Screening and compound-storage laboratories buy plates from us to keep small liquid samples frozen, draw from them on robots, and then throw them away.
We need a 384-well storage plate, sold sterile in bags of ten: 500,000 plates a year.

1. Each well holds 120 µL, and that filling can freeze at -80 °C without overflowing.
2. With a pipette tip stopped 0.5 mm above the well's lowest point, no more than 1 µL lies below the tip.
3. Footprint to ANSI/SLAS 1: 127.76 x 85.48 mm, ±0.25 mm near the corners and ±0.5 mm elsewhere.
4. Height to ANSI/SLAS 2: 14.35 ±0.25 mm. Wells stay at least 1 mm above the resting plane.
5. Unbroken short flange to ANSI/SLAS 3: 2.41 ±0.38 mm high, at least 1.27 mm wide.
6. Well positions to ANSI/SLAS 4: 4.5 mm pitch, A1 at 12.13 and 8.99 mm from the outline.
7. Lids and grippers need a body of 122.5 to 124.5 by 80.5 to 82.3 mm. Grippers squeeze the long sides with 10 N.
8. Adhesive film or heat-sealed foil must close every well separately. The sealer presses with 440 N and has a flat support that reaches under the wells.
9. It stacks on standard plates with tops up to 124.5 x 82.3 mm, and on its own kind with a 0.1 mm foil between.
10. It survives 4,000 x g, filled with liquid of 1.2 g/ml. The carriers have a flat pad, 110 x 74 mm, 1.5 mm above the surface under the plate's foot.
11. It withstands DMSO, ethanol, dilute bleach, gamma sterilisation, and 121 °C steam for 20 minutes when empty.
12. A gloved user can see and feel which way round it lies.
13. Empty mass is 55 g at most; cost is €1.50 at most, packed and sterile.
14. The maker is a cleanroom plastics moulder. Its moulds open in a straight line without slides and fill through an open sprue at the centre. There is no labour for assembly.

The designer's answer:

**What the standards leave free**

The outline, height, flange and well grid are fixed. I can choose the shape of the wells, the way they are carried, and the faces that seal and stack. Three cases govern:

- Freezing: 120 µL of water becomes 120 / 0.917 = 131 µL of ice, so each well needs at least that to the deck.
- Spinning: a 48 g plate with 384 x 0.12 ml at 1.2 g/ml weighs 103 g. At 4,000 x g it presses down with 0.103 x 9.81 x 4,000 = 4.0 kN.
- Sealing: 440 N must reach the rim of every well.

**Getting 131 µL into a 4.5 mm grid**

1. **Square wells with shared walls.** Mouths are 3.65 mm square, which leaves 0.85 mm between them. The straight part averages 12.3 mm² over about 10.15 mm, or 125 µL, and the bottom adds 9, for 134 µL to the deck. A round well with the same wall holds about 108 µL. Even with the wall thinned to 0.5 mm it reaches only about 130.

2. **Draft of 0.75° on the wells.** The pins that form them must pull out of a hole more than three widths deep. A draft of 1.5° would release more easily but cut the volume to about 125 µL. Corners have a 0.3 mm radius, because liquid creeps up sharp ones.

3. **A V-shaped bottom, 100° included.** Below a tip stopped 0.5 mm up, the cone holds 0.2 µL. A flat floor would hold about 5.5 µL there and a hemisphere about 1.2, and both miss the 1 µL limit.

**Where the wells end underneath**

4. **Well tips 1.4 mm above the base.** The standard asks for 1 mm, but stacking asks for more. The upper plate sinks 1.0 mm over the lower one, whose sealing faces stand 0.25 mm above its deck, and a foil adds 0.1. That makes 1.35 mm. With 0.8 mm of floor under the apex, the well is 12.3 mm deep from the sealing faces.

5. **The tips carry the centrifuge load.** Each V ends underneath in a blunt pyramid with a 1.5 mm square flat. The carrier's pad stands at 1.5 mm, so it meets the tips before the foot touches down. The flats total 384 x 1.5² = 864 mm², so the mean pressure is 4,040 / 864 = 4.7 MPa, against a yield near 30 MPa for polypropylene. The alternative is to hang the block from the flange alone. I estimate that the side ribs would then begin to yield at about 500 x g.

**A hollow border instead of a solid one**

6. **Deck, skirt and ribs.** The well block hangs from a 1.0 mm deck inside a 1.0 mm skirt. The channel between them is about 3 mm wide along the sides and 6 mm at the ends. Filling it would add about 15 g, giving 63 g against the 55 g limit, and the thick sections would sink as they cool. Sixteen ribs cross the channel, five on each long side and three at each end. They line up with well walls, so they push on a wall's edge and not on a well's thin face.

7. **Key corners.** Both skirt corners beside row P are cut by 8 mm, so either end of the plate shows which side is which. The cuts stop on shelves 8 mm above the base and leave the flange whole for nests and clamps.

**Sealing on ridges**

8. **A raised grid.** A bead 0.5 mm wide and 0.25 mm high runs along every wall. The bead tops total about 1,470 mm², so the sealer presses with 440 / 1,470 = 0.30 MPa. On a flat deck of about 4,600 mm² it would manage 0.10 MPa, much of it wasted on the border. The deck lies at 14.25 mm and the beads at 14.5 mm. With the deck at the standard's 14.35 mm, the beads would lie exactly on its 14.6 mm limit and leave nothing for moulding.

**Stacking on two sizes of plate**

9. **Recess and pads.** The flange is hollowed 1.0 mm deep. Six pads inside it leave 124.8 x 82.6 mm, which is 0.15 mm a side over the largest top. Outside each pad the flange is dented 0.1 mm. This holds the wall to about 1.35 mm there, where it would otherwise be over 1.4. Dents of 0.2 mm would hold it to about 1.25, but use up almost all the tolerance on the width.

10. **Rib feet.** On its own kind the plate can shift 1.0 mm a side, and then one side of the skirt slips off the flat deck below. The ribs' feet reach further inward and still overlap that deck by 0.3 mm. Above the feet the ribs slope inward, and at full shift they clear its beads by about 0.14 mm.

**Material and mould**

11. **Medical polypropylene, radiation-stabilised.** Polystyrene softens below 121 °C, and DMSO attacks polycarbonate. Cyclic olefin copolymer would serve, but it costs several times as much per kilogram, so the cost aim rules it out.

12. **One injection moulding.** At 500,000 a year a hardened mould pays, and one piece needs no assembly. What the mould asks of the shape:
   - It parts at the foot of the flange. Every outer face narrows upward and every rib narrows downward, so no slides are needed.
   - The moving half carries 384 polished pins. A stripper plate around them forms the deck and beads and pushes the plate off. Its joint with the pins lies at the mouths, 0.25 mm below the sealing faces.
   - The sprue enters under the middle crossing of the walls. Its mark is sunk into the block's underside, which is 1.3 mm higher than the tips, so a small stub cannot touch the support pad.

**Bought in**

- Resin, bags and irradiation. The plate has no bought components.

**From press to bag**

1. Mould the plate and lift it out by robot.
2. Drill off the sprue under suction, with the wells covered.
3. Cool the plate flat.
4. Inspect the beads by camera and the floors for pinholes.
5. Stack in tens, bag and irradiate.

**Check against the brief**

1. Volume: met at nominal, 134 µL to the deck against 131 frozen. At -80 °C the plate itself shrinks by up to 1% in length, or 3% in volume, but 138 x 0.97 = 134 µL still fit below the bead tops. Doming of the ice is to be tested, and so is toughness at -80 °C, since polypropylene is brittle there.
2. Recovery: met, 0.2 µL below the tip. Liquid clinging to the walls is to be tested.
3. Footprint: met at nominal. Across the dents the width is 85.28 mm at the foot and 85.48 - 0.2 - 0.08 = 85.2 mm at the top of the flange, which leaves 0.2 of the ±0.5 for moulding. Near the corners the flange's draft takes 0.08 of the ±0.25, so only 0.17 is left there. A nest stop that lands in a dent lets the plate shift by 0.1 mm. The wall of about 1.35 mm at the dents risks sink marks, which are to be tested.
4. Height: met at nominal. The beads lie at 14.5 mm, which leaves 0.1 below the 14.6 mm limit for moulding. Tips at 1.4 mm: met.
5. Flange: met, 2.41 mm high and 2.1 mm wide at the dents, fillets included. Only about 1.2 mm of that width is flat, so clamping there is to be tested.
6. Well positions: met at nominal, (127.76 - 23 x 4.5) / 2 = 12.13 mm and (85.48 - 15 x 4.5) / 2 = 8.99 mm.
7. Body: met at nominal, 122.8 x 80.6 mm at the deck and about 123.2 x 81.0 just above the flange. The width at the deck is just 0.1 above its lower limit of 80.5, so the moulder must confirm that tolerance before release. The 10 N grip is to be tested.
8. Sealing: every mouth has an unbroken bead. Seal quality is to be tested. The tips see 440 / 864 = 0.5 MPa, and the sealer's support must be in place under them.
9. Stacking: met at nominal, with 0.05 mm left over the foil. Flatness is to be tested. Only weight and a 1.0 mm recess hold the stack, so it must not be tipped.
10. Centrifuge: to be tested on the pad, where the pressure will not be even. The plate is not fit for this speed in a carrier without a pad.
11. Chemicals, steam and gamma: the material is chosen for them; to be tested.
12. Orientation: met by the two key corners.
13. Mass: met, 48 g. Cost: not costed; polypropylene, the hollow border and the single moulding serve it. Resin, moulding, drilling, bags and irradiation must be added up against the €1.50 before release.
14. Maker: met, with a straight pull, a central sprue and no assembly. The open sprue costs a drilling step.

design.py (build123d, millimetres) builds the pieces and their assembly, and ends with product, the parts list, where each made piece names the folder of its shop programs. Its other words: bodies: what moves as one, the first standing still; order: each copy with the way it comes from, and how far; carries: the load of its use; yearly: how many are made in a year; spec: the ratings, loads, sizes and flows of such a product.

FILE: design.py
from math import radians, sqrt, tan

from build123d import *


HEIGHT = 14.5  # over the sealing beads; 0.1 below the upper limit of ANSI/SLAS 2
DECK_Z = 14.25
WALL = 1.0  # deck, skirt, shelves and flange wall
DRAFT = 1.0
EDGE_R = 0.4
INSIDE_R = 0.3  # under the deck
ROOT_R = 0.5  # skirt to flange and ribs to well block
CEILING = DECK_Z - WALL

# Flange: ANSI/SLAS 1 footprint, ANSI/SLAS 3 short flange
LENGTH, WIDTH = 127.76, 85.48
FLANGE_R = 3.18
FLANGE_H = 2.41

# Skirt, at the deck; an SBS lid goes over it
DECK_L, DECK_W = 122.8, 80.6
SKIRT_R = 1.5
KEY = 8.0  # legs of the two key corners beside row P
SHELF_Z = 8.0  # the key corners end on shelves

# Wells: ANSI/SLAS 4, A1 at 12.13 and 8.99 from the flange's edges
COLUMNS, ROWS = 24, 16
PITCH = 4.5
MOUTH = 3.65
MOUTH_R = 0.3
WELL_DRAFT = 0.75
WELL_DEPTH = 12.3  # from the beads to the apex
FLOOR_SLOPE = 40.0  # a V of 100 degrees
FLOOR = 0.8  # under the apex
TIP = 1.5  # square flat under each V, which bears on the support pad of a centrifuge or sealer
TIP_DRAFT = 42.0
BLOCK_Z = 2.7  # underside of the well block, between the Vs
BLOCK_R = 1.0
LAND = PITCH - MOUTH
FIELD_L, FIELD_W = COLUMNS * PITCH, ROWS * PITCH
TIP_Z = HEIGHT - WELL_DEPTH - FLOOR
TIP_ROOT = TIP + 2 * (BLOCK_Z - TIP_Z) * tan(radians(TIP_DRAFT))

# Gate, under the middle of the well block
GATE_ROOM_D, GATE_SEAT_D = 3.5, 2.5
GATE_MARK_D, GATE_MARK_H = 2.0, 0.6

# Sealing beads, one on each wall, running out onto the deck
BEAD = 0.5
BEAD_DRAFT = 10.0
BEAD_RUNOUT = 1.3

# Ribs, in line with well walls; the foot of each stands on the plate below in a stack
SIDE_RIBS, SIDE_RIB_PITCH = 5, 5 * PITCH
END_RIBS, END_RIB_PITCH = 3, 6 * PITCH
RIB = 1.0
RIB_DRAFT = 0.5
RIB_FOOT = 1.2  # from the middle of the skirt; it stays clear of the beads below
RIB_SLOPE = 55.0
RIB_R = 1.0

# Stacking recess; the flange bows in at six pads, which clear the largest SBS top
RECESS = 1.0
SBS_TOP_L, SBS_TOP_W = 124.5, 82.3
STACK_PLAY = 0.15  # a side
PAD_R = 10.0
PAD_LEAD = 0.5
DENT = 0.1  # outside each pad; kept within the tolerance of ANSI/SLAS 1

# Handling
GRAMS = 48
WEIGHT = round(GRAMS * 9.81e-3, 2)  # N
GRIP_AT = [0, -DECK_W / 2, SHELF_Z]
A1_AT = [-(FIELD_L - PITCH) / 2, (FIELD_W - PITCH) / 2, HEIGHT]
FILM_AT = [-FIELD_L / 2, 0, HEIGHT]
FILM_HOLD = 0.3  # N a mm of peel line
PEEL_PEAK = round(FILM_HOLD * (FIELD_W + 2 * BEAD_RUNOUT), 1)  # on a cross bead
PEEL_LOW = round(FILM_HOLD * (ROWS + 1) * BEAD, 1)  # over a column of wells

HANGING = (Align.CENTER, Align.CENTER, Align.MAX)


def pad_places(length, width):
    """Centres of six arcs that touch a rectangle from outside: two on each long side, one at each end."""
    return (GridLocations(2 * SIDE_RIB_PITCH, width + 2 * PAD_R, 2, 2).local_locations
            + GridLocations(length + 2 * PAD_R, 0, 2, 1).local_locations)


def recess_form():
    """Room inside the flange, less the pads and their lead-ins."""
    with BuildPart() as pad:
        with BuildSketch(Plane.XY.offset(RECESS)):
            Circle(PAD_R)
        extrude(amount=-RECESS, taper=DRAFT)
        chamfer(pad.edges().group_by(Axis.Z)[0], PAD_LEAD)
    with BuildPart() as form:
        with BuildSketch():
            RectangleRounded(LENGTH - 2 * WALL, WIDTH - 2 * WALL, FLANGE_R - WALL)
        extrude(amount=RECESS, taper=DRAFT)
        with Locations(pad_places(SBS_TOP_L + 2 * STACK_PLAY, SBS_TOP_W + 2 * STACK_PLAY)):
            add(pad.part, mode=Mode.SUBTRACT)
    return form.part


def skirt_form(inset, edge_r):
    """Drafted body with its key corners, `inset` inside the skirt's outer face."""
    foot = inset - (DECK_Z - RECESS) * tan(radians(DRAFT))
    with BuildPart() as form:
        for top, keyed in ((SHELF_Z, False), (DECK_Z, True)):
            with BuildSketch(Plane.XY.offset(RECESS)) as plan:
                Rectangle(DECK_L - 2 * foot, DECK_W - 2 * foot)
                if keyed:
                    chamfer(plan.vertices().group_by(Axis.Y)[0], KEY - foot * (2 - sqrt(2)))
                fillet(plan.vertices(), SKIRT_R - foot)
            extrude(amount=top - inset - RECESS, taper=DRAFT)
            fillet(form.edges().group_by(Axis.Z)[-1], edge_r)
    return form.part


def hanging_form(length, width, top, bottom, angle, radius=0):
    """Block that narrows from its top downward: the well block, a well or a rib."""
    with BuildPart() as form:
        with Locations((0, 0, top)):
            Box(length, width, top - bottom, align=HANGING)
        draft(form.faces().group_by(Axis.Z)[1], Plane.XY.offset(top), -angle)
        if radius:
            fillet(form.edges().group_by(Axis.Z)[1], radius)
    return form.part


def rib_form(span):
    """Two opposite ribs along X; each slopes down from the well block to its foot."""
    toe = span / 2 - RIB_FOOT
    knee = toe - (BLOCK_Z - RECESS) / tan(radians(RIB_SLOPE))
    with BuildPart() as form:
        with BuildSketch(Plane.XZ) as side:
            Polygon((0, BLOCK_Z), (knee, BLOCK_Z), (toe, RECESS), (span / 2, RECESS), (span / 2, CEILING),
                    (0, CEILING), align=None)
            fillet(side.vertices().group_by(Axis.X)[1], RIB_R)
            mirror(about=Plane.YZ)
        extrude(amount=RIB, both=True)
        add(hanging_form(LENGTH, RIB, CEILING, 0, RIB_DRAFT), mode=Mode.INTERSECT)
    return form.part


def bead_form(span):
    """Sealing bead along X."""
    with BuildPart() as form:
        with Locations((0, 0, HEIGHT)):
            Box(span + 2 * BEAD_RUNOUT, BEAD, HEIGHT - DECK_Z, align=HANGING)
        draft(form.faces().group_by(Axis.Z)[1], Plane.XY.offset(DECK_Z), BEAD_DRAFT)
    return form.part


def well_form():
    """Room of one well, a tapered square that ends in a cone: 134 µL to the deck, 138 to the top of the beads."""
    with BuildPart() as form:
        add(hanging_form(MOUTH, MOUTH, DECK_Z, 0, WELL_DRAFT, MOUTH_R))
        with Locations((0, 0, HEIGHT)):
            Cone(0, WELL_DEPTH / tan(radians(FLOOR_SLOPE)), WELL_DEPTH, align=HANGING, mode=Mode.INTERSECT)
    return form.part


def make_plate(wells=True):
    """The plate; without its wells it is the room of the mould before the pins are set in."""
    with BuildPart() as plate:
        # Flange, dented outside the pads
        with BuildSketch() as foot:
            Rectangle(LENGTH, WIDTH)
            with Locations(pad_places(LENGTH - 2 * DENT, WIDTH - 2 * DENT)):
                Circle(PAD_R, mode=Mode.SUBTRACT)
            fillet(foot.vertices(), FLANGE_R)
        extrude(amount=FLANGE_H, taper=DRAFT)
        fillet(plate.edges().group_by(Axis.Z)[-1], EDGE_R)

        # Skirt and deck, hollow from below, and the stacking recess
        add(skirt_form(0, EDGE_R))
        fillet(plate.edges(Select.NEW), ROOT_R)
        add(skirt_form(WALL, INSIDE_R), mode=Mode.SUBTRACT)
        add(recess_form(), mode=Mode.SUBTRACT)

        # Well block, with ribs that end in the middle of the skirt
        with BuildPart() as block:
            add(hanging_form(FIELD_L + LAND, FIELD_W + LAND, CEILING, BLOCK_Z, WELL_DRAFT, BLOCK_R))
            for places, span, turn in ((GridLocations(SIDE_RIB_PITCH, 0, SIDE_RIBS, 1), DECK_W - WALL, 90),
                                       (GridLocations(0, END_RIB_PITCH, 1, END_RIBS), DECK_L - WALL, 0)):
                with places:
                    add(rib_form(span), rotation=(0, 0, turn))
                fillet(block.edges(Select.NEW).filter_by(Plane.XY, reverse=True), ROOT_R)

        # Sealing beads
        with GridLocations(0, PITCH, 1, ROWS + 1):
            add(bead_form(FIELD_L))
        with GridLocations(PITCH, 0, COLUMNS + 1, 1):
            add(bead_form(FIELD_W), rotation=(0, 0, 90))

        with GridLocations(PITCH, PITCH, COLUMNS, ROWS):
            add(hanging_form(TIP_ROOT, TIP_ROOT, BLOCK_Z, TIP_Z, TIP_DRAFT))

        # Room for the nozzle's nose and the sunk gate mark, under the middle crossing of the walls
        with BuildSketch(Plane.XZ):
            Polygon((0, TIP_Z), (GATE_ROOM_D / 2, TIP_Z), (GATE_SEAT_D / 2, BLOCK_Z), (GATE_MARK_D / 2, BLOCK_Z),
                    (0, BLOCK_Z + GATE_MARK_H), align=None)
        revolve(mode=Mode.SUBTRACT)

        # Wells
        if wells:
            with GridLocations(PITCH, PITCH, COLUMNS, ROWS):
                add(well_form(), mode=Mode.SUBTRACT)
    return plate.part


if __name__ == "__main__":
    plate = make_plate()
    assembly = Compound(children=[
        Location((0, 0, 0)) * plate,  # Plate-1
    ])

product = {
    "name": "384 square deep-well plate, 120 µL, V-bottom",
    "yearly": 500000,
    "pieces": {"Plate": {"folder": "plate", "material": "PP medical", "finish": "frosted clear plastic"}},
    "bodies": {"plate": ["Plate-1"]},
    "order": [{"put": ["Plate-1"]}],
    "carries": [{"on": ["Plate-1"], "newtons": 440}],  # a heat sealer; its support under the tips evens the pressure
    "spec": {
        "size": [LENGTH, WIDTH, HEIGHT],
        "grams": GRAMS,
        "mates": [["Plate-1", "SBS plate"], ["Plate-1", "SBS top"], ["Plate-1", "wells 384"]],
        "wetted": ["Plate-1"],
        "meets": ["water", "ethanol", "DMSO", "bleach", "autoclave"],
        "range_c": [-80, 121],
        "rcf": 4000,  # with the well tips on the carrier's support pad; about 500 on the flange alone
        "acts": [
            {"act": "plate grip", "mate": "gripper", "grip": "Plate-1", "at": GRIP_AT, "by": ["Plate-1"],
             "curve": [[0, 0], [0.03, 10]], "source": "worked"},
            {"act": "lift off the stack", "mate": "SBS plate", "grip": "Plate-1", "at": GRIP_AT, "by": ["weight"],
             "curve": [[0, WEIGHT], [RECESS, WEIGHT], [20, WEIGHT]], "source": "worked"},
            {"act": "plate in nest", "mate": "SBS nest", "grip": "Plate-1", "at": GRIP_AT,
             "by": ["friction of the nest's pusher on the flange"],
             "curve": [[0, 0], [2, 4], [3, 2], [5, 2]], "source": "estimated"},
            {"act": "pipette into a well", "mate": "tip 10", "hold": "Plate-1", "at": A1_AT, "by": ["liquid"],
             "curve": [[0, 0], [WELL_DEPTH - 0.5, 0]], "source": "worked"},
            {"act": "roll the film on", "mate": "adhesive film", "hold": "Plate-1", "at": FILM_AT, "by": ["adhesive"],
             "curve": [[0, 0], [2, 30], [FIELD_L, 30]], "source": "estimated"},
            {"act": "set in the centrifuge", "mate": "plate carrier with support pad 110 x 74 x 1.5", "grip": "Plate-1",
             "at": GRIP_AT, "by": ["weight"], "curve": [[0, -WEIGHT], [20, -WEIGHT]], "source": "worked"},
            {"act": "seal peel", "mate": "adhesive film", "hold": "Plate-1", "at": FILM_AT, "by": ["adhesive"],
             "curve": [[0, 0],
                       *[[BEAD_RUNOUT + n * PITCH / 2, PEEL_LOW if n % 2 else PEEL_PEAK] for n in range(2 * COLUMNS + 1)],
                       [FIELD_L + 2 * BEAD_RUNOUT, 0]], "source": "worked"},
            {"act": "stack", "mate": "SBS plate", "grip": "Plate-1", "at": GRIP_AT, "by": ["weight"],
             "curve": [[0, -WEIGHT], [RECESS, -WEIGHT]], "source": "worked"},
        ],
    },
}
